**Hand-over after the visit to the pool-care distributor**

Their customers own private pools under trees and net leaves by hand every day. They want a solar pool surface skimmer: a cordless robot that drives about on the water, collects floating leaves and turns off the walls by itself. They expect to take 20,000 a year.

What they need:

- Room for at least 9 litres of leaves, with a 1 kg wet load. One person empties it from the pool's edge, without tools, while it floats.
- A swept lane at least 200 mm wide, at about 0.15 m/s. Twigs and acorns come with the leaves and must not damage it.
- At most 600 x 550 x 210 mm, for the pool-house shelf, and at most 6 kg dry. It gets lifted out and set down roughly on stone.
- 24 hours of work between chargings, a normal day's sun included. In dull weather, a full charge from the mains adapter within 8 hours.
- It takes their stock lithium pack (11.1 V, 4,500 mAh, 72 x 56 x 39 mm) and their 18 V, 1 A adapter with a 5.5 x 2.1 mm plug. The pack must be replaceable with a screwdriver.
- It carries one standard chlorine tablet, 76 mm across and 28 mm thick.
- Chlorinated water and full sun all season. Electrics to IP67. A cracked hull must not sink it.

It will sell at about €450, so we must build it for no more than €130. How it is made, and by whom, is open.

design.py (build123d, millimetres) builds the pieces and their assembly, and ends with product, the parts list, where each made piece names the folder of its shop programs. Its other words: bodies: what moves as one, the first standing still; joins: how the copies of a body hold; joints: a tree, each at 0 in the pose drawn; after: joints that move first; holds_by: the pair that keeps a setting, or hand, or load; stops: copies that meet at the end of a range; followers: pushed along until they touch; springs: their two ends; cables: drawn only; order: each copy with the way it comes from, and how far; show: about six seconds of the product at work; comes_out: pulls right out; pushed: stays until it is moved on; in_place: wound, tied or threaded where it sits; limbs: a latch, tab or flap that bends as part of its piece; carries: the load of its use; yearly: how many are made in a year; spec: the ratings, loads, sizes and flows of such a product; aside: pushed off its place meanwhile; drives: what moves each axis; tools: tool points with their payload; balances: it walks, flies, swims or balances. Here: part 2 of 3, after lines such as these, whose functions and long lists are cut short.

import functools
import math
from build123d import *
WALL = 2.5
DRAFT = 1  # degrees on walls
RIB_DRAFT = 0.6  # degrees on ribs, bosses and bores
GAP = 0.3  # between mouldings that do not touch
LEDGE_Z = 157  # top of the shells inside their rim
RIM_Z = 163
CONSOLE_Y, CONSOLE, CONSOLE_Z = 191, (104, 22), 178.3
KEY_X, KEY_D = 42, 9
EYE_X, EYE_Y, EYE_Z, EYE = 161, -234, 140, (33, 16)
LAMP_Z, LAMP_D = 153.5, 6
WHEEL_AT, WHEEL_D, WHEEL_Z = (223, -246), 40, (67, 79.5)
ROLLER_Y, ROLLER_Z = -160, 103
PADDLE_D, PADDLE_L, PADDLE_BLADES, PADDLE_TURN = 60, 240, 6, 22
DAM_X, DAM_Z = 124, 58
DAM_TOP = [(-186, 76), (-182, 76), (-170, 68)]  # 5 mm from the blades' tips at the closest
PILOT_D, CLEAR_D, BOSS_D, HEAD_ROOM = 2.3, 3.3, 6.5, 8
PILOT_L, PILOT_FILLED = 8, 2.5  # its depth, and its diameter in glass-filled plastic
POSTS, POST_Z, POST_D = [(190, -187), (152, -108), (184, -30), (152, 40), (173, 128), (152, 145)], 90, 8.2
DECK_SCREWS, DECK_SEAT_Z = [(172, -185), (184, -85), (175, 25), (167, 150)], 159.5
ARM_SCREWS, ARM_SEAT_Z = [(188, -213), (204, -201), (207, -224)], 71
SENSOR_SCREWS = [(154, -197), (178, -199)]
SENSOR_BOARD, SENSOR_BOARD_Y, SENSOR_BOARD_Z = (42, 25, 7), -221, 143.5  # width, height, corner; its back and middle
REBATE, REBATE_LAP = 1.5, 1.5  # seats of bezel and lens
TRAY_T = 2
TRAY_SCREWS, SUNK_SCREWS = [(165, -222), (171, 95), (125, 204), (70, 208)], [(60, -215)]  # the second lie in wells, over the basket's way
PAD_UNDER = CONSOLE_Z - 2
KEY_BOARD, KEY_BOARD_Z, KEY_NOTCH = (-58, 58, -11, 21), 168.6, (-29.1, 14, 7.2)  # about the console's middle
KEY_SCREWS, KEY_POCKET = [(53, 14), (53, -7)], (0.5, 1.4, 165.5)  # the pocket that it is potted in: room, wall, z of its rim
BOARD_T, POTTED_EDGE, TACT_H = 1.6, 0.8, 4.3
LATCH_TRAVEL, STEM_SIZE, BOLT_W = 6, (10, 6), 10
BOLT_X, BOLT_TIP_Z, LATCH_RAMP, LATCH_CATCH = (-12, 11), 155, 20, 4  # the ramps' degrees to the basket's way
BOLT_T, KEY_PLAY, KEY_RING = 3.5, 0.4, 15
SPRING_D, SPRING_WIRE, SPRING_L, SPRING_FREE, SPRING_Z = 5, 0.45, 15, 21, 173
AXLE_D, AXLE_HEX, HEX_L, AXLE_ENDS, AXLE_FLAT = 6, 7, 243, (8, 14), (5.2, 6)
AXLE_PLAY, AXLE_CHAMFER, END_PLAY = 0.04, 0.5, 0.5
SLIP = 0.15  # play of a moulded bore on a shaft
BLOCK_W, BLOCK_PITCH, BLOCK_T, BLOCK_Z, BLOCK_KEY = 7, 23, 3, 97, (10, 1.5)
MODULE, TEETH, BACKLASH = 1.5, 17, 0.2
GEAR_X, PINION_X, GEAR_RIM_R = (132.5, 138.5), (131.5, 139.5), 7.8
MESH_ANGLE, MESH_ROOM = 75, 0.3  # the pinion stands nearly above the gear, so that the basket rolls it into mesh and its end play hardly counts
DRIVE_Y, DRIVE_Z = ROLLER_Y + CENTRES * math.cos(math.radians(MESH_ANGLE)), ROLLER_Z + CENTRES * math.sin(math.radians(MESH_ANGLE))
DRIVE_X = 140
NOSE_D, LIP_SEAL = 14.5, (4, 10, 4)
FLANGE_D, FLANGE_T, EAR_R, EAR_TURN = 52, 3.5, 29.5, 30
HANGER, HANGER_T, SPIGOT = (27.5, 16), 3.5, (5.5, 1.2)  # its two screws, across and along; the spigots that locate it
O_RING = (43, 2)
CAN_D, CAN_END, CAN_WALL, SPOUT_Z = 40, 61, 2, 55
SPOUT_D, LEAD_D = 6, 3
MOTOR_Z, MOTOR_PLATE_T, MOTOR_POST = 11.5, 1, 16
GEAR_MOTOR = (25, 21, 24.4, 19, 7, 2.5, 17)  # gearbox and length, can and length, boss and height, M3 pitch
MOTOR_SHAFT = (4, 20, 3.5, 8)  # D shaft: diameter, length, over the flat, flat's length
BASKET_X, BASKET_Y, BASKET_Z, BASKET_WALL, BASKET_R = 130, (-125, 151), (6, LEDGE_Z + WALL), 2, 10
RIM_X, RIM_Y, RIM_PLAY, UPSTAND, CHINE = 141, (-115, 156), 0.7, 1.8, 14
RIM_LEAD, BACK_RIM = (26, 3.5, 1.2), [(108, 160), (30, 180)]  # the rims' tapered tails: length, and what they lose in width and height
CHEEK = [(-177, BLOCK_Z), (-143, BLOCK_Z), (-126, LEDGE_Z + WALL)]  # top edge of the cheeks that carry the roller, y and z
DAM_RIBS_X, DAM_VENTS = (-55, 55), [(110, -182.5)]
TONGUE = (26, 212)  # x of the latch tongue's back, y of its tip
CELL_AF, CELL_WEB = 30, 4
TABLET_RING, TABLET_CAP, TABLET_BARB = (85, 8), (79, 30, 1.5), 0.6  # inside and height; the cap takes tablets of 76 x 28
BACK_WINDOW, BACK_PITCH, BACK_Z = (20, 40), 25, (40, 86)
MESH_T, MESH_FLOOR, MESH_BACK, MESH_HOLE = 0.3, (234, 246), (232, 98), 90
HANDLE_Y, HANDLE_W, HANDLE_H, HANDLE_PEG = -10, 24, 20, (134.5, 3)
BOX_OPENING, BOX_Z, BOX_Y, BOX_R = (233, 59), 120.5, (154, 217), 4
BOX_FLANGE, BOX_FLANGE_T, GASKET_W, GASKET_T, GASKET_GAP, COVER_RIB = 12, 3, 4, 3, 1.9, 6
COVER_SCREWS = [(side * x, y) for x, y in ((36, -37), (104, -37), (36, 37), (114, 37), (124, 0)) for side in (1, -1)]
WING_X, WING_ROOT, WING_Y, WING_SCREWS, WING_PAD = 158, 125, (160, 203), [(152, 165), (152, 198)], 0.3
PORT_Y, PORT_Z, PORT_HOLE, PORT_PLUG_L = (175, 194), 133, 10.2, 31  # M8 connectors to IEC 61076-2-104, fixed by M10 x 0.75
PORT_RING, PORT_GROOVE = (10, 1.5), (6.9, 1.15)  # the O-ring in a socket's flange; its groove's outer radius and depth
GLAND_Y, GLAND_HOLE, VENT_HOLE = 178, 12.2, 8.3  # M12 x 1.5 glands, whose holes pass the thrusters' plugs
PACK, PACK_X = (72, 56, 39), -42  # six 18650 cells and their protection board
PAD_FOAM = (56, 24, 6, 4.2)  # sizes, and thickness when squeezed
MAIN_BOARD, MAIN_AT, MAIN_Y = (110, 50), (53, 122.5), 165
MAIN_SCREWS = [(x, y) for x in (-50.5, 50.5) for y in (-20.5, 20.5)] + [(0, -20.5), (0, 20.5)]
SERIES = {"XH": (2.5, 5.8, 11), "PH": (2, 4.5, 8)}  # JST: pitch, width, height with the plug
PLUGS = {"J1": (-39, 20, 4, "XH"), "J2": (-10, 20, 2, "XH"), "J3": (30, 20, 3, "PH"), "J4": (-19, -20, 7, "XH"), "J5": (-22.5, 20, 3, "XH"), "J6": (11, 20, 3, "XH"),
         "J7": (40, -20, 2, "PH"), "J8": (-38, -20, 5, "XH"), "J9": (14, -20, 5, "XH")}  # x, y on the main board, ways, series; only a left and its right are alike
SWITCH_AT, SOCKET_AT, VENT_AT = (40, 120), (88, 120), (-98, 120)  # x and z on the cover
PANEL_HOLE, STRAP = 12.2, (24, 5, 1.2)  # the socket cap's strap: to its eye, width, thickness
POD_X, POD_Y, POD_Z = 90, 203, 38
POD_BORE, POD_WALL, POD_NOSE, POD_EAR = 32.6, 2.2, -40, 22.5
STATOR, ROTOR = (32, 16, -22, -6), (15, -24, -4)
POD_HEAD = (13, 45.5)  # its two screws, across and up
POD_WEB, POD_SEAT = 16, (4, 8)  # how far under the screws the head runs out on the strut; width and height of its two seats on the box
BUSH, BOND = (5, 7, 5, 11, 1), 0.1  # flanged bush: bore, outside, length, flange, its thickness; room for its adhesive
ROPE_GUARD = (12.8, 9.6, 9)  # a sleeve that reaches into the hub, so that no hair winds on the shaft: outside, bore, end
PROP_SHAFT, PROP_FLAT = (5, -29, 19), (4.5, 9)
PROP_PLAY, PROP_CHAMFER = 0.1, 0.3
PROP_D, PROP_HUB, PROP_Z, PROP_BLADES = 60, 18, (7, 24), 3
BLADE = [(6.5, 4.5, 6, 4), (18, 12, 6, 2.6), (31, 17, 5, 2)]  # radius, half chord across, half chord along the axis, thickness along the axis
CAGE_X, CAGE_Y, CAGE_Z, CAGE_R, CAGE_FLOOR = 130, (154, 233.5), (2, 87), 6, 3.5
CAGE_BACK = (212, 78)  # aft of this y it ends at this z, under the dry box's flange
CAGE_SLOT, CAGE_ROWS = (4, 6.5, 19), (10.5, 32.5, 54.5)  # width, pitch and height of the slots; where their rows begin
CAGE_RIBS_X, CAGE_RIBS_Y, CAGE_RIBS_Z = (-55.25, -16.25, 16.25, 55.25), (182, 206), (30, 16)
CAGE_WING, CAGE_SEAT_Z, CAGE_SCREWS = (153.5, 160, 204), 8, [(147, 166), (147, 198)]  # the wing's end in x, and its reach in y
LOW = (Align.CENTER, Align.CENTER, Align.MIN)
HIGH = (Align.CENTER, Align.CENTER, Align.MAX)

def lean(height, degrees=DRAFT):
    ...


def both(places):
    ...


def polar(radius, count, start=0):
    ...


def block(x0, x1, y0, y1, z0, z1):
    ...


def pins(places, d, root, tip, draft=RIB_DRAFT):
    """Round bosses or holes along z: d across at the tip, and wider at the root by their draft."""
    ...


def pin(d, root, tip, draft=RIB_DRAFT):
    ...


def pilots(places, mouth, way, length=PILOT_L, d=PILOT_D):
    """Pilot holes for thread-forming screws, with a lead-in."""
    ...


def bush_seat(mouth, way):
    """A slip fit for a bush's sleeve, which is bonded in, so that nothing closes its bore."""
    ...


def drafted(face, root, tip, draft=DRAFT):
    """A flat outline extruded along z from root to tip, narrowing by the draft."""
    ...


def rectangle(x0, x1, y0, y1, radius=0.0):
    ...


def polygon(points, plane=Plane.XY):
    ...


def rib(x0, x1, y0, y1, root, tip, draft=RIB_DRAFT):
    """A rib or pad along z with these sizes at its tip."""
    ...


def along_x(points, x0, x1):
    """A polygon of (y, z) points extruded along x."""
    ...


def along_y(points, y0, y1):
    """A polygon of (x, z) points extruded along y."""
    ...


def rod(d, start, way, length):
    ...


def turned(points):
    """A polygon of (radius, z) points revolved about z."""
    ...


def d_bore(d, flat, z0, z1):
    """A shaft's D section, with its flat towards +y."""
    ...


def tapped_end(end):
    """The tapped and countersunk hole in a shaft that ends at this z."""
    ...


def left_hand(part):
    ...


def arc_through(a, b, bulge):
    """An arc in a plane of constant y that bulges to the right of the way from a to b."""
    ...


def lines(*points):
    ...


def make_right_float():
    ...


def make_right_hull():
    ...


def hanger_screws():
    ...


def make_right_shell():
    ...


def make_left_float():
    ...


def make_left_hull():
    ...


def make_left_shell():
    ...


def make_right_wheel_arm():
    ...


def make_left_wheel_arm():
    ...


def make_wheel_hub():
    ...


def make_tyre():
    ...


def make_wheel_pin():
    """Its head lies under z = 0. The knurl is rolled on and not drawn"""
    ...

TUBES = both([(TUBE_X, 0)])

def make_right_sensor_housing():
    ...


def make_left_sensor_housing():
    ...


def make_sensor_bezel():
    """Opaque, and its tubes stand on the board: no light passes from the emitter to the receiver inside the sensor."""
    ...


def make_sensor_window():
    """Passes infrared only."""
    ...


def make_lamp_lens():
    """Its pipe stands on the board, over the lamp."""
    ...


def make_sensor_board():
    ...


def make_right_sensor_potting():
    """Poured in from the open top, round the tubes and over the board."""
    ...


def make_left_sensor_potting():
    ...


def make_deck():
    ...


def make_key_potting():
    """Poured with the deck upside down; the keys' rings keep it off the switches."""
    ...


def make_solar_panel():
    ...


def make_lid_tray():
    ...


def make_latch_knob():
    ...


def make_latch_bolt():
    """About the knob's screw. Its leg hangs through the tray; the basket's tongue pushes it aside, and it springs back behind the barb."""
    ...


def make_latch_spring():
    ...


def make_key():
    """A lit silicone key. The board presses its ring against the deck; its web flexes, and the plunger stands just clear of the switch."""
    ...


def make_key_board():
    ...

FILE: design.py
# ---------------------------------------------------------------- roller and its drive (z along the shaft, outward; y is up)

FLANGE_Z = LIP_SEAL[2] + FLANGE_T
HANGER_Y = LEDGE_Z - WALL - DRIVE_Z
BLOCK_X = HEX_L / 2 + END_PLAY + BLOCK_W / 2
GEAR_END = HEX_L / 2 + AXLE_ENDS[1] + 2  # the seat of the gear's screw


def paddle_section():
    """Outline and bore of the extrusion, as points. It is soft, Shore 70 A: a blade folds over a twig or an acorn with under 2 N."""
    hub, tip, points = AXLE_HEX / 2 + 3, PADDLE_D / 2, []
    for k in range(PADDLE_BLADES):
        turn = math.radians(360 * k / PADDLE_BLADES)
        for along, across in ((hub, -1.2), (tip - 0.4, -0.8), (tip, -0.4), (tip, 0.4), (tip - 0.4, 0.8), (hub, 1.2)):
            points.append((along * math.cos(turn) - across * math.sin(turn), along * math.sin(turn) + across * math.cos(turn)))
    return points, polar((AXLE_HEX - 0.1) / math.sqrt(3), 6)


def make_paddle():
    outline, bore = paddle_section()
    with BuildPart() as paddle:
        with BuildSketch():
            Polygon(*outline, align=None)
            Polygon(*bore, align=None, mode=Mode.SUBTRACT)
        extrude(amount=PADDLE_L / 2, both=True)
    return paddle.part


def make_roller_shaft():
    half, (idle, driven), (flat, length) = HEX_L / 2, AXLE_ENDS, AXLE_FLAT
    with BuildPart() as shaft:
        add(pin(AXLE_D - AXLE_PLAY, -half - idle, half + driven, 0))
        chamfer(shaft.edges().filter_by(GeomType.CIRCLE), AXLE_CHAMFER)
        with BuildSketch():
            RegularPolygon(AXLE_HEX / 2, 6, major_radius=False)
        extrude(amount=half, both=True)
        add([block(-AXLE_D, AXLE_D, flat - AXLE_D / 2, AXLE_D, half + driven - length, half + driven), *tapped_end(half + driven)], mode=Mode.SUBTRACT)
    return shaft.part


def gear_outline():
    """Involute teeth of 20 degrees, the first along x."""
    pitch, angle = MODULE * TEETH / 2, math.radians(20)
    base, root, tip = pitch * math.cos(angle), pitch - 1.25 * MODULE, pitch + MODULE

    def flank(tooth, side, r):
        roll = math.acos(min(base / r, 1))
        half = (math.pi * MODULE - BACKLASH) / 4 / pitch + math.tan(angle) - angle - math.tan(roll) + roll
        return Vector(r, 0).rotate(Axis.Z, 360 * tooth / TEETH + side * math.degrees(half))
    radii, edges = [base + (tip - base) * (k / 4) ** 2 for k in range(5)], []
    for k in range(TEETH):
        gap = Vector(root, 0).rotate(Axis.Z, 360 * (k + 0.5) / TEETH)
        edges += [Edge.make_spline([flank(k, -1, r) for r in radii]), Edge.make_line(flank(k, -1, tip), flank(k, 1, tip)), Edge.make_spline([flank(k, 1, r) for r in radii[::-1]]),
                  Edge.make_line(flank(k, 1, base), flank(k, 1, root + GAP)), Edge.make_three_point_arc(flank(k, 1, root + GAP), gap, flank(k + 1, -1, root + GAP)),
                  Edge.make_line(flank(k + 1, -1, root + GAP), flank(k + 1, -1, base))]
    return Face(Wire(edges))


def gear_coring(hub, z0, z1):
    """Rings on both faces, which leave a web in the middle."""
    middle = (z0 + z1) / 2
    return [turned([(hub, face), (GEAR_RIM_R, face), (GEAR_RIM_R - 0.1, middle + way), (hub + 0.1, middle + way)]) for face, way in ((z0, -1.2), (z1, 1.2))]


def make_roller_gear():
    """It sits on the shaft's flat, and a screw holds it on."""
    (z0, z1), end, hub = GEAR_X, HEX_L / 2 + AXLE_ENDS[1], AXLE_D / 2 + 2.2
    with BuildPart() as gear:
        add(drafted(gear_outline(), z0, z1, 0))
        add(gear_coring(hub, z0, z1), mode=Mode.SUBTRACT)
        add(pin(2 * hub - 0.2, z0 + 1, end - AXLE_FLAT[1] + GAP))
        add([d_bore(AXLE_D + SLIP, AXLE_FLAT[0] + SLIP, z0 - 4, end), pin(2.8, end, z1, 0), pin(6, z1, GEAR_END)], mode=Mode.SUBTRACT)
    return gear.part


def make_pinion():
    """Pressed on the gear motor's D shaft, 0.08 tight."""
    (z0, z1), (d, _, flat, _) = (x - DRIVE_X for x in PINION_X), MOTOR_SHAFT
    with BuildPart() as pinion:
        add(drafted(gear_outline(), z0, z1, 0))
        add([*gear_coring(d / 2 + 2.5, z0, z1), d_bore(d - 0.08, flat - 0.08, z0, z1), pin(d - 0.4, z1, z1 - 0.5, 45)], mode=Mode.SUBTRACT)
    return pinion.part


def can_flange():
    with BuildSketch() as outline:
        Circle(FLANGE_D / 2)
        with PolarLocations(EAR_R / 2, 3, EAR_TURN):
            SlotCenterToCenter(EAR_R, BOSS_D + 2.4)
    return outline.sketch


def hanger_holes():
    """For the screws and spigots that hang the drive under the shell's ledge; a slide forms them, and the square seats round them."""
    return [rod(d, (side * HANGER[0], HANGER_Y + 1, HANGER[1]), (0, -1, 0), 1 + deep) for side in (1, -1) for d, deep in ((CLEAR_D, HANGER_T + 1), (SPIGOT[0] + GAP, SPIGOT[1] + 0.1))]


def make_seal_housing():
    ears, posts, (bore, cord), (_, seat, back), (across, along) = polar(EAR_R, 3, EAR_TURN), both([(MOTOR_POST, 0)]), O_RING, LIP_SEAL, HANGER
    plate, boss, half = MOTOR_Z - MOTOR_PLATE_T, GEAR_MOTOR[4], HEAD_ROOM / 2 + 0.5
    with BuildPart() as housing:
        with BuildSketch() as flange:
            add(can_flange())
            add(rectangle(-across - half - GAP, across + half + GAP, ears[0][1], HANGER_Y + 1))
        add(drafted(flange.sketch, back, FLANGE_Z, RIB_DRAFT) & block(-50, 50, -50, HANGER_Y, 0, 50))
        for x in (across, -across):
            add(rib(x - half, x + half, HANGER_Y - HANGER_T, HANGER_Y + 1, back + 1, along + half) & block(-50, 50, 0, HANGER_Y, 0, 50))
        add([pin(NOSE_D, back + 1, 0), pin(boss + 3.6, back + 1, plate - GAP), *pins(ears + posts, BOSS_D, back + 1, 1), *pins(posts, BOSS_D - 1, back + 1, plate)])
        add(turned([(bore / 2 - 0.3, FLANGE_Z), (bore / 2 - 0.25, FLANGE_Z - 0.78 * cord), (bore / 2 + cord + 0.35, FLANGE_Z - 0.78 * cord), (bore / 2 + cord + 0.4, FLANGE_Z)]), mode=Mode.SUBTRACT)  # O-ring groove
        add(turned([(0, 0), (seat / 2 + 0.3, 0), (seat / 2 - 0.1, 0.6), (seat / 2 - 0.14, back), (0, back)]), mode=Mode.SUBTRACT)  # the lip seal's seat
        add([pin(boss - 1.5, plate, back), pin(boss + 0.1, plate, MOTOR_Z - GEAR_MOTOR[5] - GAP)], mode=Mode.SUBTRACT)  # the motor's boss centres its shaft in the seal
        add(pilots(ears, FLANGE_Z, -1, FLANGE_Z) + pilots(posts, plate, -1, 7.7) + hanger_holes(), mode=Mode.SUBTRACT)
    return housing.part


def block_bore():
    """The roller's bearing, which a slide forms."""
    return rod(AXLE_D + SLIP, (-BLOCK_W / 2 - 1, 0, ROLLER_Z - BLOCK_Z), (1, 0, 0), BLOCK_W + 2)


def make_bearing_block():
    """A plain pillow block. Its foot lies on z = 0, and its key in a notch of the basket's cheek."""
    half, high, r, (key, deep) = BLOCK_W / 2, ROLLER_Z - BLOCK_Z, AXLE_D / 2 + WALL, BLOCK_KEY
    with BuildPart() as bearing:
        with BuildSketch(Plane.YZ):
            with Locations((0, high)):
                Circle(r)
            Polygon((-r - 0.2, 0), (r + 0.2, 0), (r, high), (-r, high), align=None)
            Rectangle(BLOCK_PITCH + BLOCK_W, BLOCK_T, align=(Align.CENTER, Align.MIN))
        extrude(amount=half, both=True)
        add(drafted(rectangle(-half, half, -BLOCK_PITCH / 2 - half, BLOCK_PITCH / 2 + half, 2), 0, high + r + 1, RIB_DRAFT), mode=Mode.INTERSECT)
        add(rib(0.2 - half, half - 0.2, SLIP - key / 2, key / 2 - SLIP, 1, GAP - deep, 3))
        add([block_bore(), *pins([(0, side * BLOCK_PITCH / 2) for side in (1, -1)], CLEAR_D, 0, BLOCK_T, 0)], mode=Mode.SUBTRACT)
    return bearing.part


def can_spout():
    """The seat of the motor lead's seal in the can's side, which a slide forms."""
    return rod(SPOUT_D, (CAN_D / 2 - 3, 0, SPOUT_Z), (1, 0, 0), 9)


def make_lead_seal():
    """Pushed out through the can's wall until its flange, under z = 0, seats. Between wall and lead its rubber is squeezed by a quarter."""
    bore, seat = LEAD_D / 2 - 0.2, SPOUT_D / 2
    with BuildPart() as seal:
        add(turned([(bore, -1.2), (seat + 1.2, -1.2), (seat + 1.2, 0), (seat + 0.3, 0), (seat + 0.3, 3.5), (seat - 0.5, 5), (bore, 5)]))
    return seal.part


def make_motor_can():
    ears, bore = polar(EAR_R, 3, EAR_TURN), CAN_D - 2 * lean(CAN_END - FLANGE_Z)
    with BuildPart() as can:
        add(pin(bore + 2 * CAN_WALL, FLANGE_Z, CAN_END + CAN_WALL, DRAFT))
        fillet(can.edges().group_by(Axis.Z)[-1], 3)
        with BuildSketch(Plane.XY.offset(FLANGE_Z)):
            add(can_flange())
        extrude(amount=3)
        add([pin(bore, FLANGE_Z, CAN_END, DRAFT), can_spout(), *pins(ears, CLEAR_D, FLANGE_Z, FLANGE_Z + 3, 0)], mode=Mode.SUBTRACT)
    return can.part


def motor_plate_holes():
    """x, y and diameter."""
    return [(0, 0, GEAR_MOTOR[4] + 0.2), *((x, y, 3.2) for x, y in both([(GEAR_MOTOR[6] / 2, 0)])), (0, MOTOR_POST, 3.2), (0, -MOTOR_POST, 3.2)]


MOTOR_PLATE = [(14, -4), (14, 4), (3.5, MOTOR_POST + 3.2), (-3.5, MOTOR_POST + 3.2), (-14, 4), (-14, -4), (-3.5, -MOTOR_POST - 3.2), (3.5, -MOTOR_POST - 3.2)]  # corners, each R2


def make_motor_plate():
    with BuildPart() as plate:
        with BuildSketch() as outline:
            Polygon(*MOTOR_PLATE, align=None)
            fillet(outline.vertices(), 2)
            for x, y, d in motor_plate_holes():
                with Locations((x, y)):
                    Circle(d / 2, mode=Mode.SUBTRACT)
        extrude(amount=MOTOR_PLATE_T)
    return plate.part


def make_gear_motor():
    """Its face lies on z = 0, and the shaft points to -z."""
    box, box_l, can, can_l, boss, boss_h, pitch = GEAR_MOTOR
    with BuildPart() as motor:
        add([pin(box, 0, box_l, 0), pin(can, box_l, box_l + can_l, 0), pin(boss, 0, -boss_h, 0), pin(6, box_l + can_l, box_l + can_l + 1.5, 0)])
        with Locations((-8, 0, box_l + can_l), (8, 0, box_l + can_l)):
            Box(0.5, 2.5, 3.5, align=LOW)  # terminals
        add([pin(MOTOR_SHAFT[0] + 0.06, -boss_h, 5, 0), pin(9.4, 2, 5, 0), *pins(both([(pitch / 2, 0)]), 3, 0, 5, 0)], mode=Mode.SUBTRACT)
    return motor.part


def make_gear_motor_shaft():
    d, length, flat, flat_l = MOTOR_SHAFT
    with BuildPart() as shaft:
        add([pin(9, 2.05, 4.95, 0), pin(d, 3, flat_l - length, 0), d_bore(d, flat, -length, flat_l - length)])  # with the gearbox's last wheel
    return shaft.part


def make_bush(sizes):
    """The flange stands on z = 0, the sleeve below it."""
    bore, outside, length, flange, thick = sizes
    with BuildPart() as bush:
        with Locations((0, 0, thick - length)):
            Cylinder(outside / 2, length, align=LOW)
        chamfer(bush.edges().filter_by(GeomType.CIRCLE).sort_by(Axis.Z)[0], 0.5, lean(0.5, 30), reference=bush.faces().filter_by(GeomType.CYLINDER)[0])
        Cylinder(flange / 2, thick, align=LOW)
        Cylinder(bore / 2, 3 * length, mode=Mode.SUBTRACT)
        rims = bush.edges().filter_by(GeomType.CIRCLE)
        chamfer(rims.group_by(Axis.Z)[-1].sort_by(SortBy.RADIUS)[0], 0.3 * thick)
        fillet(rims.group_by(Axis.Z)[-1].sort_by(SortBy.RADIUS)[-1], 0.2 * thick)
    return bush.part


def make_lip_seal():
    r, outer, width = LIP_SEAL[0] / 2, LIP_SEAL[1] / 2, LIP_SEAL[2]
    with BuildPart() as seal:
        add(turned([(outer, 0.3), (outer, width), (r + 0.7, width), (r + 0.6, width - 1), (r - 0.15, 1.1), (r + 0.8, 0.2), (r + 1.4, 0.4), (r + 1.3, width - 1), (outer - 0.8, width - 1), (outer - 0.8, 0), (outer - 0.3, 0)]))
    return seal.part


def make_o_ring(bore, cord):
    with BuildPart() as ring:
        Torus((bore + cord) / 2, cord / 2)
    return ring.part


# ---------------------------------------------------------------- basket

FLOOR_MIDDLE = (BASKET_Y[0] + CHINE + BASKET_Y[1]) / 2


def basket_body(inset=0.0):
    (y0, y1), (z0, z1) = BASKET_Y, BASKET_Z
    tub = drafted(rectangle(inset - BASKET_X, BASKET_X - inset, y0 + inset, y1 - inset, BASKET_R - inset), z1 + 0.5 * bool(inset), z0 + inset)
    return tub.cut(along_x([(y0 - 1, z0), (y0 + CHINE + 1.4 * inset, z0), (y0 - 1, z0 + CHINE + 1 + 1.4 * inset)], -BASKET_X, BASKET_X))


def cheek_outline():
    """The top edge of a cheek from the dam's lip to the tub's rim, with the notch for the bearing block's key."""
    key, deep = BLOCK_KEY
    notch = [(ROLLER_Y - key / 2, BLOCK_Z), (ROLLER_Y - key / 2 + 0.1, BLOCK_Z - deep), (ROLLER_Y + key / 2 - 0.1, BLOCK_Z - deep), (ROLLER_Y + key / 2, BLOCK_Z)]
    return [(DAM_TOP[0][0] - 5, DAM_TOP[0][1]), DAM_TOP[0], CHEEK[0], *notch, *CHEEK[1:]]


def basket_nose():
    """The dam and its two cheeks as one solid."""
    (front, lip), top, back = DAM_TOP[0], BASKET_Z[1], BASKET_Y[0] + BASKET_R
    half, nose = DAM_X + lean(top - lip), front - lean(top - lip)
    return drafted(rectangle(-half, half, nose, back + 10, 4), top, DAM_Z) & along_x([(front - 5, DAM_Z), *cheek_outline(), (back, top), (back, DAM_Z)], -BASKET_X, BASKET_X)


def basket_inlet(inset=WALL):
    """The water's way over the dam and between the cheeks; with a smaller inset it reaches into their walls."""
    (front, lip), top, back, drop = DAM_TOP[0], BASKET_Z[1] + 1, BASKET_Y[0] + BASKET_R + 2, WALL - inset
    floor = [(y, z - drop) for y, z in [(front - 6, lip), *DAM_TOP[1:], (back, DAM_TOP[-1][1])]]
    sides = along_y([(side * (DAM_X - inset + way * lean(z - lip)), z) for side, way, z in ((1, -1, DAM_Z), (1, 1, top), (-1, 1, top), (-1, -1, DAM_Z))], front - 7, back + 1)
    return along_x([*floor, (back, top), (front - 6, top)], -BASKET_X, BASKET_X) & sides


def dam_hollow():
    """Under the dam; the fingers hook in here to pull the basket out."""
    (front, lip), back = DAM_TOP[0], BASKET_Y[0] + 2 * BASKET_R
    roof = [(y, z - WALL) for y, z in [(front, lip), *DAM_TOP[1:], (back, DAM_TOP[-1][1])]]
    return drafted(rectangle(WALL - DAM_X, DAM_X - WALL, front + WALL - GAP, back, 2), DAM_Z - 1, lip) & along_x([(front, DAM_Z - 1), *roof, (back, DAM_Z - 1)], -BASKET_X, BASKET_X)


def basket_rim():
    """The rims that slide on the shells, the flange that stiffens the back, and the tongue with the barb that the latch holds."""
    (front, back), (long, narrow, _), (spine, tip), leg = RIM_Y, RIM_LEAD, TONGUE, BOLT_X[1] - 0.2
    side = [(RIM_X - narrow, front), (RIM_X, front + long / 2), (RIM_X, back - long), (RIM_X - narrow, back), (BASKET_X, back), *BACK_RIM]
    catch, barb = CONSOLE_Y + BOLT_W / 2 + GAP, leg - LATCH_CATCH
    tongue = [(spine, catch), (spine - 4, tip), (barb + lean(tip - catch - 1, LATCH_RAMP), tip), (barb, catch + 1), (barb, catch), (leg + 1, catch), (leg + 1, BACK_RIM[-1][1] + 3), (leg - 2, BACK_RIM[-1][1])]
    return polygon([*side, *tongue, *((-x, y) for x, y in side[::-1])])


def tablet_barbs(section):
    """Three short arcs of this (radius, z) section, round the tablet's ring."""
    return [Pos(0, FLOOR_MIDDLE, BASKET_Z[0] + BASKET_WALL) * Rot(0, 0, 120 * k) * Solid.revolve(polygon(section, Plane.XZ), 16, Axis.Z) for k in range(3)]


def barb_windows():
    """The steel that forms the barbs' undersides comes up through these."""
    r = TABLET_RING[0] / 2
    return tablet_barbs([(r - 3.5, -BASKET_WALL - 1), (r, -BASKET_WALL - 1), (r, 2), (r - 3.2, 2)])


def basket_back(z):
    return BASKET_Y[1] - lean(BASKET_Z[1] - z)


def back_windows():
    """The openings of the back wall, which a slide forms."""
    wide, high = BACK_WINDOW
    return [Solid.extrude(Plane.XZ.offset(-BASKET_Y[1] - 1) * rectangle(k * BACK_PITCH - wide / 2, k * BACK_PITCH + wide / 2, z - high / 2, z + high / 2, 5), (0, -BASKET_WALL - 4, 0))
            for k in range(-4, 5) for z in BACK_Z]


def block_screws():
    return both([(BLOCK_X, ROLLER_Y + side * BLOCK_PITCH / 2) for side in (1, -1)])


def make_basket():
    (z0, z1), (front, back), (long, _, thin), pitch = BASKET_Z, RIM_Y, RIM_LEAD, CELL_AF + CELL_WEB
    cells = [(column * pitch * math.sqrt(3) / 2, (row + column % 2 / 2) * pitch) for column in range(-3, 4) for row in range(-3, 4 - column % 2)]
    floor, r, high, roof = z0 + BASKET_WALL, TABLET_RING[0] / 2, TABLET_RING[1], RIM_Z - 2 * GAP
    with BuildPart() as basket:
        add(basket_nose() - dam_hollow())
        add([rib(x - 0.7, x + 0.7, DAM_TOP[-1][0], BASKET_Y[0] + 3, DAM_TOP[-1][1] - 1, DAM_Z + 2) for x in DAM_RIBS_X] + pins(block_screws(), BOSS_D, BLOCK_Z, BLOCK_Z - PILOT_L - 2))
        add([basket_body(), drafted(basket_rim(), LEDGE_Z, z1, 0)])
        for side in (1, -1):  # upstands that keep it from tipping as it is drawn out, and lead-ins under both ends of the rim
            add(along_x([(front + long / 2, z1), (front + long, roof), (back - 2 * long, roof), (back - long, z1)], side * RIM_X, side * (RIM_X - UPSTAND)))
            add([along_x([(end, LEDGE_Z), (end, LEDGE_Z + thin), (end + way * long / 2, LEDGE_Z)], side * (BASKET_X + 1), side * (RIM_X + 1)) for end, way in ((front, 1), (back, -1))], mode=Mode.SUBTRACT)
        add(basket_body(BASKET_WALL), mode=Mode.SUBTRACT)
        add(basket_inlet(), mode=Mode.SUBTRACT)
        with BuildSketch(Plane((0, FLOOR_MIDDLE, z0))):  # honeycomb floor; the cloth lies on top of it
            with Locations(*(cell for cell in cells if math.hypot(*cell) > r)):
                RegularPolygon(CELL_AF / 2, 6, major_radius=False)
            Circle(MESH_HOLE / 2 + 5, mode=Mode.SUBTRACT)
            with PolarLocations(r / 2, 8):
                Circle(2)
        extrude(amount=BASKET_WALL, mode=Mode.SUBTRACT)
        add(Pos(0, FLOOR_MIDDLE, floor) * turned([(r, -1), (r + 2, -1), (r + 1.8, high), (r + 0.2, high), (r, 2)]))  # the tablet cap snaps into this ring
        add(barb_windows(), mode=Mode.SUBTRACT)
        add(tablet_barbs([(r + 1, 2), (r - GAP - TABLET_BARB, 2), (r - GAP - TABLET_BARB + 0.05, 2.8), (r + 1, high - 1)]))
        add(back_windows() + pins(both([(HANDLE_PEG[0], HANDLE_Y + side * 7) for side in (1, -1)]), HANDLE_PEG[1] + 0.1, LEDGE_Z, z1, 0), mode=Mode.SUBTRACT)
        add(pilots(block_screws(), BLOCK_Z, -1) + pins(both(DAM_VENTS), 2, DAM_TOP[0][1] + 1, DAM_TOP[0][1] - WALL - 1), mode=Mode.SUBTRACT)  # no air stays under the dam to lift the bow
    return basket.part


def make_tablet_cap():
    """A pierced cup over the chlorine tablet. Its lip snaps under the ring's barbs, and a pull frees it."""
    (bore, high, wall), lip = TABLET_CAP, TABLET_RING[0] / 2 - GAP
    with BuildPart() as cap:
        with BuildSketch(Plane.XZ):
            r, foot = bore / 2, bore / 2 + lean(high, RIB_DRAFT)
            Polygon((foot, 0), (lip, 0), (lip, 1.2), (foot + wall, 2.2), (r + wall, high + wall - 1), (r + wall - 1, high + wall), (0, high + wall), (0, high), (r, high), align=None)
        revolve(axis=Axis.Z)
        add(rib(-18, 18, -0.6, 0.6, high + 1, high + 9, 2))  # grip
        add(pins(polar(30, 12) + polar(16, 6, 30), 4, high, high + wall, 0), mode=Mode.SUBTRACT)
    return cap.part


def make_basket_handle():
    top, half, span = BASKET_Z[1] + 2, HANDLE_W / 2, BASKET_X - BASKET_WALL - 1
    with BuildPart() as handle:
        add(drafted(rectangle(UPSTAND + GAP - RIM_X, RIM_X - UPSTAND - GAP, -half - 1, half + 1, 4), top - 2, top, 0))
        add(drafted(rectangle(-span, span, -half, half, 4), top - 1, top - HANDLE_H))
        add(drafted(rectangle(1.8 - span, span - 1.8, 1.8 - half, half - 1.8, 2.2), top - HANDLE_H, top - 2), mode=Mode.SUBTRACT)
        add(pins(both([(HANDLE_PEG[0], side * 7) for side in (1, -1)]), HANDLE_PEG[1], top - 1, top - 4, 0))
    return handle.part


def make_mesh(sizes, hole=0):
    with BuildPart() as mesh:
        with BuildSketch():
            RectangleRounded(*sizes, 4)
            if hole:
                Circle(hole / 2, mode=Mode.SUBTRACT)
        extrude(amount=MESH_T)
    return mesh.part


# ---------------------------------------------------------------- dry box (z runs aft from the flange's face; y is down)

BOX_DEPTH = BOX_Y[1] - BOX_Y[0]
COVER_Z = (GASKET_GAP, GASKET_GAP + WALL)


def opening(grow=0.0):
    wide, high = BOX_OPENING
    return rectangle(-wide / 2 - grow, wide / 2 + grow, -high / 2 - grow, high / 2 + grow, BOX_R + grow)


def box_seats():
    """Seats on the outside of the box, with z pointing out: two connectors in each end wall, then two glands in the floor."""
    def seat(middle, out, y):
        depth = BOX_Y[1] - y
        normal = Vector(out) - Vector(0, 0, lean(1, RIB_DRAFT))
        return Plane(Vector(middle) + Vector(out) * (WALL - lean(depth, RIB_DRAFT)) - Vector(0, 0, depth), x_dir=(out[1], out[0], 0), z_dir=normal)
    wide, high = BOX_OPENING
    return [seat((side * wide / 2, BOX_Z - PORT_Z, 0), (side, 0, 0), y) for side in (1, -1) for y in PORT_Y] + [seat((side * POD_X, high / 2, 0), (0, 1, 0), GLAND_Y) for side in (1, -1)]


def box_holes():
    ways = [Vector(round(p.z_dir.X), round(p.z_dir.Y), 0) for p in box_seats()]
    return [rod(PORT_HOLE if way.X else GLAND_HOLE, p.origin + way, -way, WALL + 1.5) for p, way in zip(box_seats(), ways)]


def pod_screws():
    return [(side * POD_X + way * POD_HEAD[0], BOX_Z - POD_Z - POD_HEAD[1]) for side in (1, -1) for way in (1, -1)]


def box_wing():
    """The right wing, which rests on two pads of the shell. It has draft both ways from its middle, and a slot at each end."""
    (front, back), root, high = (y - BOX_Y[1] for y in WING_Y), BOX_OPENING[0] / 2 - 2.5, BOX_OPENING[1]
    middle, end = (front + back) / 2, lean(WING_SCREWS[0][1] - WING_Y[0], RIB_DRAFT)
    under, top = BOX_Z - LEDGE_Z - WING_PAD - end, BOX_Z - LEDGE_Z - WALL + end

    def section(z, less):
        grow = lean(z - front, RIB_DRAFT)
        return rectangle(root - grow, WING_ROOT - less, top - grow, under + grow).outer_wire().moved(Location((0, 0, z)))
    inner = Solid.make_loft([section(0, 0.5), section(middle, 0), section(front, 0)], ruled=True)
    wing = inner.fuse(rib(root + 0.5, root + 2.5, under - 1, -high / 2 - 0.5, -1, front), *(rib(WING_ROOT - 1, WING_X, top, under, middle, tip) for tip in (front, back)))
    for (x, y), tip in zip(WING_SCREWS, (front, back)):
        wing = wing.cut(rod(CLEAR_D, (x, under + 1, y - BOX_Y[1]), (0, -1, 0), WALL + 2), rib(x - CLEAR_D / 2, x + CLEAR_D / 2, under + 1, top - 1, tip, y - BOX_Y[1], 3))
    return wing


def make_dry_box():
    floor, flange, high = WALL - BOX_DEPTH, -BOX_FLANGE_T, BOX_OPENING[1]
    board = [(MAIN_AT[0] + x, BOX_Z - MAIN_AT[1] + y) for x, y in MAIN_SCREWS]
    pod_face = POD_Y - BOX_Y[1]
    with BuildPart() as box:
        add(drafted(opening(WALL), 0, -BOX_DEPTH, RIB_DRAFT))
        fillet(box.edges().group_by(Axis.Z)[0], 3)
        add(drafted(opening(BOX_FLANGE), 0, flange, 0))
        add(pins(COVER_SCREWS, BOSS_D, -1, -PILOT_L - 2) + pins(pod_screws(), BOSS_D - 0.5, -1, pod_face))
        add([rib(x - POD_SEAT[0] / 2, x + POD_SEAT[0] / 2, high / 2 + 1, y + POD_SEAT[1] / 2, -1, pod_face) for x, y in pod_screws()])  # the pods' seats, which tie their bosses to the floor
        add([box_wing(), box_wing().mirror(Plane.YZ)])
        add(drafted(opening(), 0, floor, RIB_DRAFT), mode=Mode.SUBTRACT)
        add(pins(board, BOSS_D - 0.5, floor - 1, MAIN_Y - BOX_Y[1]))
        add([rib(x, x + side * 1.4, -18, 18, floor - 1, floor + 22) for side in (1, -1) for x in [PACK_X + side * (PACK[0] / 2 + 0.4)]])  # the pack's cradle
        add([rib(PACK_X + x - 0.6, PACK_X + x + 0.6, side * (PACK[1] / 2 + 0.3), side * (high / 2 + 0.5), floor - 1, floor + 34) for x in (-22, 22) for side in (1, -1)])
        add(pilots(COVER_SCREWS, 0, -1, PILOT_L + 2) + pilots(pod_screws(), pod_face, 1, 12) + pilots(board, MAIN_Y - BOX_Y[1], -1, PILOT_L + 0.5) + box_holes(), mode=Mode.SUBTRACT)
    return box.part


def make_gasket():
    """Closed-cell sponge: soft enough that the cover squeezes it by a third between its screws too."""
    with BuildPart() as gasket:
        with BuildSketch():
            add(opening(GASKET_W))
            add(opening(), mode=Mode.SUBTRACT)
        extrude(amount=GASKET_T)
    return gasket.part


def make_box_cover():
    inner, outer = COVER_Z
    press = WALL - BOX_DEPTH + PACK[2] + PAD_FOAM[3]
    with BuildPart() as cover:
        add(drafted(opening(BOX_FLANGE), inner, outer + COVER_RIB))
        add(drafted(opening(BOX_FLANGE - 1.4), outer + COVER_RIB, outer), mode=Mode.SUBTRACT)
        add(drafted(opening(2), outer - 1, outer + COVER_RIB).cut(drafted(opening(0.6), outer + COVER_RIB + 1, outer - 2)))  # stiffens it over the gasket
        add([rib(x - 0.7, x + 0.7, -BOX_OPENING[1] / 2 - 1, BOX_OPENING[1] / 2 + 1, outer - 1, outer + 3) for x in (-56, 0, 56)])
        add(drafted(opening(-0.4), inner + 1, -3, 2).cut(drafted(opening(-1.8), -4, inner + 2, 2)))  # pilot
        add(pins(COVER_SCREWS, BOSS_D - 0.5, inner + 1, 0))  # stops that set the gasket's squeeze
        add([rib(PACK_X - PAD_FOAM[0] / 2 + 3, PACK_X + PAD_FOAM[0] / 2 - 3, y - 0.6, y + 0.6, inner + 1, press) for y in (-8, 0, 8)])  # hold the pack down
        eye = [(SOCKET_AT[0] - STRAP[0], BOX_Z - SOCKET_AT[1])]
        add(pins(eye, BOSS_D, outer - 1, outer + 2) + pins(eye, BOSS_D - 0.5, inner + 1, outer - PILOT_L))  # a blind boss for the socket cap's strap
        add(pins(COVER_SCREWS, CLEAR_D, -1, outer + 1, 0) + pilots(eye, outer + 2, -1), mode=Mode.SUBTRACT)
        for (x, z), d in ((SWITCH_AT, PANEL_HOLE), (SOCKET_AT, PANEL_HOLE), (VENT_AT, VENT_HOLE)):
            add(pins([(x, BOX_Z - z)], d, inner, outer, 0), mode=Mode.SUBTRACT)
    return cover.part


def make_main_board():
    with BuildPart() as board:
        with BuildSketch():
            Rectangle(*MAIN_BOARD)
            with Locations(*MAIN_SCREWS):
                Circle(1.6, mode=Mode.SUBTRACT)
        extrude(amount=BOARD_T)
    return board.part


def make_plug(ways, series):
    """A JST header with its keyed plug in it."""
    pitch, wide, high = SERIES[series]
    long = (ways + 1) * pitch
    with BuildPart() as plug:
        Box(long, wide, high - 4 * (pitch - 1.5), align=LOW)
        Box(long - 1.7, wide - 1.7, high, align=LOW)
        with Locations((0, GAP - wide / 2, 3)):
            Box(long - 4, 1.2, high - 6, align=LOW)
    return plug.part


def make_battery_pack():
    with BuildPart() as pack:
        with BuildSketch(Plane.YZ):
            with Locations((0, PACK[2] / 2)):
                RectangleRounded(PACK[1], PACK[2], 9.5)
        extrude(amount=PACK[0] / 2, both=True)
    return pack.part


def make_foam_pad():
    with BuildPart() as pad:
        with BuildSketch():
            RectangleRounded(*PAD_FOAM[:2], 3)
        extrude(amount=PAD_FOAM[2])
    return pad.part


def make_gland():
    """M12 x 1.5, on its sealing ring at z = 0, and closed on the lead."""
    with BuildPart() as gland:
        add(turned([(3.9, -7), (5.3, -7), (6, -6.3), (6, 0), (7.4, 0), (7.4, 1), (6, 1), (6, 8), (7.2, 8), (7.2, 17), (4.5, 21), (2, 21), (2, 10), (3.9, 10)]))
        for z in (1, 8.5):
            with BuildSketch(Plane.XY.offset(z)):
                RegularPolygon(7.5, 6, major_radius=False, rotation=30)
                Circle(4, mode=Mode.SUBTRACT)
            extrude(amount=4.5)
    return gland.part


def make_port_socket():
    """An M8 socket, put in from inside with its leads and their plug on it; the wall's outer face is z = 0. Its contacts are left out"""
    r, deep = PORT_GROOVE
    with BuildPart() as socket:
        add(turned([(0, -WALL - 7), (4, -WALL - 7), (4, -WALL - 2.5), (7.5, -WALL - 2.5), (7.5, -WALL), (r, -WALL), (r, -WALL - deep), (5, -WALL - deep), (5, 5), (4.6, 5.5), (4, 5.5), (4, -1.5), (0, -1.5)]))
    return socket.part


def make_port_plug():
    """An M8 plug moulded on its lead, screwed home in its socket."""
    with BuildPart() as plug:
        add(turned([(0, -0.5), (3.5, -0.5), (4, 0), (4, 5.5), (5, 5.5), (5, 11), (4.4, 11), (4.4, 24), (3, 26), (2.6, PORT_PLUG_L), (0, PORT_PLUG_L)]))
        with BuildSketch(Plane.XY.offset(11)):
            RegularPolygon(4.5, 6, major_radius=False)
        extrude(amount=4)
    return plug.part


def make_lock_nut(d, flats, high):
    with BuildPart() as nut:
        with BuildSketch():
            RegularPolygon(flats / 2, 6, major_radius=False)
            Circle(d / 2, mode=Mode.SUBTRACT)
        extrude(amount=-high)
    return nut.part


def make_main_switch():
    """M12 x 0.75, on its sealing ring at z = 0."""
    with BuildPart() as switch:
        add(turned([(0, -18), (5, -18), (5, -12), (6, -12), (6, 0), (7, 0), (7, 1), (6.5, 1.5), (4.5, 1.5), (4.5, 1.8), (0, 1.8)]))
        with Locations((-2.5, 0, -18), (2.5, 0, -18)):
            Box(0.5, 2.8, 4, align=HIGH)
    return switch.part


def make_charging_socket():
    """For a 5.5 x 2.1 barrel plug."""
    with BuildPart() as socket:
        add(turned([(0, -14), (6, -14), (6, 0), (6.9, 0), (6.9, 1.5), (6.4, 2), (3.15, 2), (3.15, -8), (1, -8), (1, 0.5), (0, 1)]))
        with Locations((0, -3.5, -14), (0, 3.5, -14)):
            Box(2.2, 0.4, 4.5, align=HIGH)
    return socket.part

def make_socket_cap():
    with BuildPart() as cap:
        add(turned([(1.6, -5), (2.8, -5), (3.4, -4), (3.4, 0), (8, 0), (8, 2), (7.5, 2.5), (0, 2.5), (0, 0), (1.5, 0)]))
        add(rib(-5, 5, -0.9, 0.9, 2, 7, 2))  # grip
        long, wide, thick = STRAP
        add([block(-long, -7, -wide / 2, wide / 2, 0, thick), *pins([(-long, 0)], HEAD_ROOM, 0, WALL)])  # a strap keeps it while the robot charges
        add(pins([(-long, 0)], 3, 0, WALL, 0), mode=Mode.SUBTRACT)
    return cap.part


def make_vent():
    """A screw-in breather, M8 x 1.25."""
    with BuildPart() as vent:
        add(turned([(1.5, -7), (3.5, -7), (4, -6.5), (4, 0), (5.5, 0), (5.5, 4), (4.8, 4.7), (0, 4.7), (0, 3), (1.5, 3)]))
    return vent.part


def make_desiccant():
    with BuildPart() as sachet:
        Box(22, 12, 5, align=HIGH)
        fillet(sachet.edges().group_by(Axis.Z)[0], 2)
    return sachet.part


def make_tact_switch():
    with BuildPart() as switch:
        Box(6, 6, 3.4, align=LOW)
        Cylinder(1.75, TACT_H, align=LOW)
    return switch.part


# ---------------------------------------------------------------- thrusters (z runs aft from the pod's mouth; y is down)


def pod_spout():
    """The stator lead's way through the pod's top, which a slide forms."""
    return rod(4, (0, -POD_BORE / 2 + 4, GLAND_Y - POD_Y), (0, -1, 0), 8)


def pod_body(inset=0.0):
    r, shoulder, nose = POD_BORE / 2 + POD_WALL - inset, GLAND_Y - POD_Y - 2, POD_NOSE + inset
    start = r - lean(shoulder, RIB_DRAFT)
    side = [*lines((0, 0, nose), (0, 0, 0), (r, 0, 0), (start, 0, shoulder)), arc_through((7, 0, nose), (start, 0, shoulder), 2.8 - 0.15 * inset), Edge.make_line((7, 0, nose), (0, 0, nose))]
    return Solid.revolve(Face(Wire(side)), 360, Axis.Z)


def make_pod():
    ears, (across, up), seat = both([(POD_EAR, 0)]), POD_HEAD, ROTOR[1] - 0.2 - BUSH[4]
    top = -up - POD_SEAT[1] / 2
    half = [(across + 4.5, top), (across + 4.5, 2.5 - up), (1, POD_WEB - up)]
    with BuildPart() as pod:
        add(pod_body())
        add(rib(-1.6, 1.6, -POD_BORE / 2 - 0.5, top + 0.5, 0, -14))  # the strut runs up the whole height of the head
        with BuildSketch() as head:
            Polygon(*half, *((-x, y) for x, y in half[::-1]), align=None)
            fillet([v for v in head.vertices() if abs(v.X) > across], 3.5)
        extrude(amount=-3)
        add(pins(ears, BOSS_D, 0, -PILOT_L - 1) + [rib(x * 0.78, x, -1.2, 1.2, 0, -PILOT_L) for x, _ in ears])
        add(pod_body(POD_WALL), mode=Mode.SUBTRACT)
        inside = [pin(BUSH[3], POD_NOSE, seat)] + [Rot(0, 0, 45 + 90 * k) * rib(STATOR[0] / 2 - 3, POD_BORE / 2 + 2, -0.7, 0.7, POD_NOSE, STATOR[2]) for k in range(4)]  # bush seat, and stops for the stator
        add([piece for solid in inside for piece in solid.intersect(pod_body(1)).solids()])
        add([bush_seat(seat, -1), pin(BUSH[1] - 0.6, seat, POD_NOSE + POD_WALL), pod_spout()], mode=Mode.SUBTRACT)
        add(pilots(ears, 0, -1, PILOT_L + 1, PILOT_FILLED) + pins(both([(across, -up)]), CLEAR_D, 0, -3, 0), mode=Mode.SUBTRACT)
    return pod.part


def make_pod_cap():
    ears, r, seat = both([(POD_EAR, 0)]), POD_BORE / 2, ROTOR[2] + 0.2 + BUSH[4]
    with BuildPart() as cap:
        with BuildSketch():
            Circle(r + POD_WALL)
            SlotOverall(2 * POD_EAR + BOSS_D + 1, BOSS_D + 1)
        extrude(amount=POD_WALL)
        add(turned([(r - 0.1, 1), (r - 0.25, STATOR[3] + 0.5), (r - 0.6, STATOR[3]), (r - 1.8, STATOR[3]), (r - 1.95, 1)]))  # pilot, which holds the stator home
        add([pin(BUSH[3], 1, seat), pin(ROPE_GUARD[0] - 0.1, 1, ROPE_GUARD[2])])
        add([bush_seat(seat, 1), pin(PROP_SHAFT[0] + 1, PROP_Z[0], seat), pin(ROPE_GUARD[1], ROPE_GUARD[2], POD_WALL + 1)], mode=Mode.SUBTRACT)
        add(pins(ears, CLEAR_D, 0, POD_WALL, 0) + pins(polar(10.5, 4, 45), 2.5, 0, POD_WALL, 0), mode=Mode.SUBTRACT)  # water cools the motor and wets the bushes
    return cap.part


def make_stator():
    with BuildPart() as stator:
        add(pin(STATOR[0], *STATOR[2:], 0))
        add(pin(STATOR[1], *STATOR[2:], 0), mode=Mode.SUBTRACT)
        chamfer(stator.edges().filter_by(GeomType.CIRCLE), 0.5)
    return stator.part


def make_rotor():
    with BuildPart() as rotor:
        add(pin(ROTOR[0], *ROTOR[1:], 0))
        chamfer(rotor.edges().filter_by(GeomType.CIRCLE), 0.5)
        add(pin(PROP_SHAFT[0] - PROP_PLAY + 0.05, *ROTOR[1:], 0), mode=Mode.SUBTRACT)
    return rotor.part


def make_propeller_shaft():
    (d, z0, z1), (flat, start) = PROP_SHAFT, PROP_FLAT
    with BuildPart() as shaft:
        add(pin(d - PROP_PLAY, z0, z1, 0))
        chamfer(shaft.edges().filter_by(GeomType.CIRCLE), PROP_CHAMFER)
        add([block(-d, d, flat - d / 2, d, start, z1), *tapped_end(z1)], mode=Mode.SUBTRACT)
    return shaft.part


def blade(under=False):
    """One blade along x; with under, the wedge between its middle and the hub's front, for the parting."""
    middle, sections = sum(PROP_Z) / 2, []
    for r, across, along, thick in BLADE:
        if under:
            corners = [(-across - 0.4, middle - along), (across + 0.4, middle + along), (across + 1, PROP_Z[0] - 1), (-across - 1, PROP_Z[0] - 1)]
        else:
            corners = [(-across, middle - along - thick / 4), (0, middle - thick / 2), (across, middle + along - thick / 4), (across, middle + along + thick / 4), (0, middle + thick / 2), (-across, middle - along + thick / 4)]
        sections.append(Wire.make_polygon([(r, y, z) for y, z in corners]))
    return Solid.make_loft(sections)


@functools.cache
def make_right_propeller():
    (z0, z1), d, end, hub = PROP_Z, PROP_SHAFT[0] - PROP_PLAY, PROP_SHAFT[2], PROP_HUB / 2
    with BuildPart() as propeller:
        one = blade().intersect(pin(PROP_D, z0, z1, 0)).solids()[0]
        add([Rot(0, 0, 360 * k / PROP_BLADES) * one for k in range(PROP_BLADES)])
        add(turned([(0, z0), (hub, z0), (hub - 0.16, z1 - 0.8), (hub - 1, z1), (0, z1)]))
        add(turned([(4.3, z0), (hub - 1.9, z0), (hub - 2.1, z1 - 2.5), (4.5, z1 - 2.5)]), mode=Mode.SUBTRACT)  # cored from the front
        add([d_bore(d + SLIP, PROP_FLAT[0] + SLIP, z0, end), pin(d + 2 * SLIP, z0, end - 6.5), pin(2.8, end, z1, 0), pin(6, z1, end + 2.5)], mode=Mode.SUBTRACT)
    return propeller.part


def make_left_propeller():
    return left_hand(make_right_propeller())


def make_thruster_cage():
    """It takes the blow when the robot is set down, and keeps fingers off the blades. It touches the hulls only."""
    (y0, y1), (z0, z1), (wide, pitch, high), (wing, *along) = CAGE_Y, CAGE_Z, CAGE_SLOT, CAGE_WING
    floor, columns = z0 + CAGE_FLOOR, [(k * pitch - wide / 2, k * pitch + wide / 2) for k in range(-18, 19)]
    with BuildPart() as cage:
        add(drafted(rectangle(-CAGE_X, CAGE_X, y0, y1, CAGE_R), z1, z0))
        add(drafted(rectangle(WALL - CAGE_X, CAGE_X - WALL, y0 + WALL, y1 - WALL, CAGE_R - WALL), z1 + 0.5, floor), mode=Mode.SUBTRACT)
        add(block(-CAGE_X - 1, CAGE_X + 1, CAGE_BACK[0], y1 + 1, CAGE_BACK[1], z1 + 1), mode=Mode.SUBTRACT)
        add([block(*x, y0 - 1, y1 + 1, z, z + high) for x in columns for z in CAGE_ROWS], mode=Mode.SUBTRACT)  # through the front and the back
        add([block(*x, y0 + 6, y1 - 6.5, z0 - 1, floor + 1) for x in columns[::2]], mode=Mode.SUBTRACT)
        add([rib(x - 0.9, x + 0.9, y0 + WALL, y1 - WALL, z0 + 1, CAGE_RIBS_Z[0]) for x in CAGE_RIBS_X])
        add([rib(3 - CAGE_X, CAGE_X - 3, y - 1, y + 1, z0 + 0.5, CAGE_RIBS_Z[1]) for y in CAGE_RIBS_Y])
        add([block(side * (CAGE_X - 3), side * wing, *along, CAGE_SEAT_Z - WALL, CAGE_SEAT_Z) for side in (1, -1)])
        add(pins(both(CAGE_SCREWS), CLEAR_D, CAGE_SEAT_Z - WALL, CAGE_SEAT_Z, 0), mode=Mode.SUBTRACT)
    return cage.part


# ---------------------------------------------------------------- fasteners


def make_screw(d, length, head, high, pointed=False):
    """A pan head with a cross recess; the shank points to -z."""
    tip = [(0.3, -length), (d / 2, 0.8 * d - length)] if pointed else [(0.38 * d, -length), (d / 2, 0.12 * d - length)]
    with BuildPart() as screw:
        add(turned([(0, -length), *tip, (d / 2, 0), (head / 2, 0), (head / 2, 0.5 * high), (0.42 * head, 0.82 * high), (0.3 * head, high), (0, high)]))
        with Locations((0, 0, high)):
            Box(0.52 * head, 0.7, 0.6 * high, align=HIGH, mode=Mode.SUBTRACT)
            Box(0.7, 0.52 * head, 0.6 * high, align=HIGH, mode=Mode.SUBTRACT)
    return screw.part


# ---------------------------------------------------------------- places

FLIP = Rot(180, 0, 0)
SIDES = {"right": 1, "left": -1}
DRIVE = Plane((DRIVE_X, DRIVE_Y, DRIVE_Z), x_dir=(0, 1, 0), z_dir=(1, 0, 0)).location
MOTOR = DRIVE * Rot(0, 0, 90)
PINION = DRIVE * Rot(0, 0, 2 * MESH_ANGLE + PADDLE_TURN + 180 - 180 / TEETH)  # a tooth stands in a gap of the roller's gear
ROLLER = Plane((0, ROLLER_Y, ROLLER_Z), x_dir=(0, 1, 0), z_dir=(1, 0, 0)).location * Rot(0, 0, -PADDLE_TURN)
AFT, AHEAD = Rot(-90, 0, 0), Rot(90, 0, 0)
BOX = Pos(0, BOX_Y[1], BOX_Z) * AFT
BOARD = Pos(MAIN_AT[0], MAIN_Y, MAIN_AT[1]) * AFT
PODS = [Pos(side * POD_X, POD_Y, POD_Z) * AFT for side in (1, -1)]
WHEELS = [Pos(x, y, WHEEL_Z[0]) for x, y in both([WHEEL_AT])]
KEYS = [Pos(x, y, KEY_BOARD_Z + BOARD_T) for x, y in both([(KEY_X, CONSOLE_Y)])]
EYES = [Pos(side * EYE_X, EYE_Y + REBATE, EYE_Z) * AHEAD for side in (1, -1)]
PORTS, GLANDS = ([BOX * plane.location for plane in seats] for seats in (box_seats()[:4], box_seats()[4:]))
SWITCH, SOCKET, VENT = (BOX * Pos(x, BOX_Z - z, COVER_Z[1]) for x, z in (SWITCH_AT, SOCKET_AT, VENT_AT))
PACK_SEAT = BOX * Pos(PACK_X, 0, WALL - BOX_DEPTH)
BACK_MESH_Z = sum(BACK_Z) / 2


def at(places, z, frame=Location(), turn=Location()):
    return [frame * Pos(x, y, z) * turn for x, y in places]


SCREWS = {  # 2.9 x 9.5
    "arms": at(both(ARM_SCREWS), ARM_SEAT_Z - WALL, turn=FLIP),
    "hulls": at(both(POSTS), POST_Z - WALL, turn=FLIP),
    "cage": at(both(CAGE_SCREWS), CAGE_SEAT_Z - WALL, turn=FLIP),
    "drive": at(hanger_screws(), LEDGE_Z - WALL - HANGER_T - 0.1, turn=FLIP),
    "can": at(polar(EAR_R, 3, EAR_TURN), FLANGE_Z + 3, DRIVE),
    "bearings": at(block_screws(), BLOCK_Z + BLOCK_T),
    "sensors": at(both(SENSOR_SCREWS), LEDGE_Z + WALL),
    "board": at(MAIN_SCREWS, BOARD_T, BOARD),
    "strap": at([(-STRAP[0], 0)], 2 + WALL, SOCKET),
    "right pod": at(both([(POD_EAR, 0)]), POD_WALL, PODS[0]),
    "left pod": at(both([(POD_EAR, 0)]), POD_WALL, PODS[1]),
    "wings": at(both(WING_SCREWS), LEDGE_Z + WALL),
    "tray": at(both(TRAY_SCREWS), RIM_Z, turn=FLIP),
    "latch": at([(0, CONSOLE_Y)], PAD_UNDER - 0.2 - BOLT_T, turn=FLIP),
}
LONG_SCREWS = {  # 2.9 x 13
    "cover": at(COVER_SCREWS, COVER_Z[1], BOX),
    "pods": at(pod_screws(), POD_Y - BOX_Y[1] - 3, BOX, FLIP),
    "deck": at(both(DECK_SCREWS), DECK_SEAT_Z, turn=FLIP),
}
SHORT_SCREWS = {  # 2.9 x 8
    "keys": at(both([(x, CONSOLE_Y + y) for x, y in KEY_SCREWS]), KEY_BOARD_Z, turn=FLIP),
    "sunk": at(both(SUNK_SCREWS), RIM_Z + TRAY_T, turn=FLIP),
    "plate": at([(0, MOTOR_POST), (0, -MOTOR_POST)], MOTOR_Z, MOTOR),
}


def plugs(*kind):
    return at([entry[:2] for entry in PLUGS.values() if entry[2:] == kind], BOARD_T, BOARD)


if __name__ == "__main__":
    screw, long_screw, short_screw = (make_screw(2.9, length, 5.5, 2.4, pointed=True) for length in (9.5, 13, 8))
    motor_screw, end_screw = make_screw(3, 4, 5.6, 2.4), make_screw(2.5, 8, 5, 2.1)
    wheel_hub, tyre, wheel_pin, bearing_block = make_wheel_hub(), make_tyre(), make_wheel_pin(), make_bearing_block()
    sensor_bezel, sensor_window, lamp_lens, sensor_board = make_sensor_bezel(), make_sensor_window(), make_lamp_lens(), make_sensor_board()
    key, tact_switch, pod_bush, gland, gland_nut = make_key(), make_tact_switch(), make_bush(BUSH), make_gland(), make_lock_nut(12, 18, 5)
    port_socket, port_plug, port_nut, port_ring = make_port_socket(), make_port_plug(), make_lock_nut(10, 12, 2.5), make_o_ring(*PORT_RING)
    pod, pod_cap, stator, rotor, propeller_shaft = make_pod(), make_pod_cap(), make_stator(), make_rotor(), make_propeller_shaft()
    plug = {entry[2:]: make_plug(*entry[2:]) for entry in PLUGS.values()}
    assembly = Compound(children=[
        Location() * make_right_hull(),  # Right hull-1
        Location() * make_left_hull(),  # Left hull-1
        Location() * make_right_float(),  # Right float-1
        Location() * make_left_float(),  # Left float-1
        Location() * make_right_shell(),  # Right shell-1
        Location() * make_left_shell(),  # Left shell-1
        Location() * make_right_wheel_arm(),  # Right wheel arm-1
        Location() * make_left_wheel_arm(),  # Left wheel arm-1
        *[place * wheel_hub for place in WHEELS],  # Wheel hub
        *[place * tyre for place in WHEELS],  # Tyre
        *[place * Pos(0, 0, 1.2) * wheel_pin for place in WHEELS],  # Wheel pin
        Location() * make_right_sensor_housing(),  # Right sensor housing-1
        Location() * make_left_sensor_housing(),  # Left sensor housing-1
        *[place * sensor_bezel for place in EYES],  # Sensor bezel
        *[place * sensor_window for eye in EYES for place in at(TUBES, 0, eye)],  # Sensor window
        *[place * Pos(0, LAMP_Z - EYE_Z) * lamp_lens for place in EYES],  # Lamp lens
        *[Pos(side * EYE_X, SENSOR_BOARD_Y, SENSOR_BOARD_Z) * AHEAD * sensor_board for side in (1, -1)],  # Sensor board
        Location() * make_right_sensor_potting(),  # Right sensor potting-1
        Location() * make_left_sensor_potting(),  # Left sensor potting-1
        Location() * make_deck(),  # Deck-1
        Location() * make_solar_panel(),  # Solar panel-1
        Location() * make_lid_tray(),  # Lid tray-1
        Pos(0, CONSOLE_Y, CONSOLE_Z) * make_latch_knob(),  # Latch knob-1
        Pos(0, CONSOLE_Y, 0) * make_latch_bolt(),  # Latch bolt-1
        Pos(BOLT_X[0] - SPRING_L, CONSOLE_Y, SPRING_Z) * Rot(0, 90, 0) * make_latch_spring(),  # Latch spring-1
        Pos(0, CONSOLE_Y, KEY_BOARD_Z) * make_key_board(),  # Key board-1
        *[place * tact_switch for place in KEYS],  # Tact switch
        *[place * key for place in KEYS],  # Key
        Location() * make_key_potting(),  # Key potting-1
        ROLLER * make_paddle(),  # Paddle-1
        ROLLER * make_roller_shaft(),  # Roller shaft-1
        ROLLER * make_roller_gear(),  # Roller gear-1
        ROLLER * Pos(0, 0, GEAR_END) * end_screw,  # Gear screw-1
        *[place * bearing_block for place in at(both([(BLOCK_X, ROLLER_Y)]), BLOCK_Z)],  # Bearing block
        DRIVE * make_seal_housing(),  # Seal housing-1
        DRIVE * make_lip_seal(),  # Lip seal-1
        MOTOR * Pos(0, 0, MOTOR_Z - MOTOR_PLATE_T) * make_motor_plate(),  # Motor plate-1
        MOTOR * Pos(0, 0, MOTOR_Z) * make_gear_motor(),  # Gear motor-1
        PINION * Pos(0, 0, MOTOR_Z) * make_gear_motor_shaft(),  # Gear motor shaft-1
        PINION * make_pinion(),  # Pinion-1
        *[place * motor_screw for place in at(both([(GEAR_MOTOR[6] / 2, 0)]), MOTOR_Z - MOTOR_PLATE_T, MOTOR, FLIP)],  # Motor screw
        DRIVE * Pos(0, 0, FLANGE_Z - 0.39 * O_RING[1]) * make_o_ring(*O_RING),  # O-ring-1
        DRIVE * make_motor_can(),  # Motor can-1
        DRIVE * Pos(CAN_D / 2 - lean(SPOUT_Z - FLANGE_Z) - 0.4, 0, SPOUT_Z) * Rot(0, 90, 0) * make_lead_seal(),  # Lead seal-1
        Location() * make_basket(),  # Basket-1
        Pos(0, HANDLE_Y, 0) * make_basket_handle(),  # Basket handle-1
        Pos(0, FLOOR_MIDDLE, BASKET_Z[0] + BASKET_WALL) * make_mesh(MESH_FLOOR, MESH_HOLE),  # Floor mesh-1
        Pos(0, basket_back(BACK_MESH_Z) - BASKET_WALL - MESH_T, BACK_MESH_Z) * Rot(-90 - DRAFT, 0, 0) * make_mesh(MESH_BACK),  # Back mesh-1
        Pos(0, FLOOR_MIDDLE, BASKET_Z[0] + BASKET_WALL) * make_tablet_cap(),  # Tablet cap-1
        BOX * make_dry_box(),  # Dry box-1
        BOX * Pos(0, 0, (GASKET_GAP - GASKET_T) / 2) * make_gasket(),  # Gasket-1
        BOX * make_box_cover(),  # Box cover-1
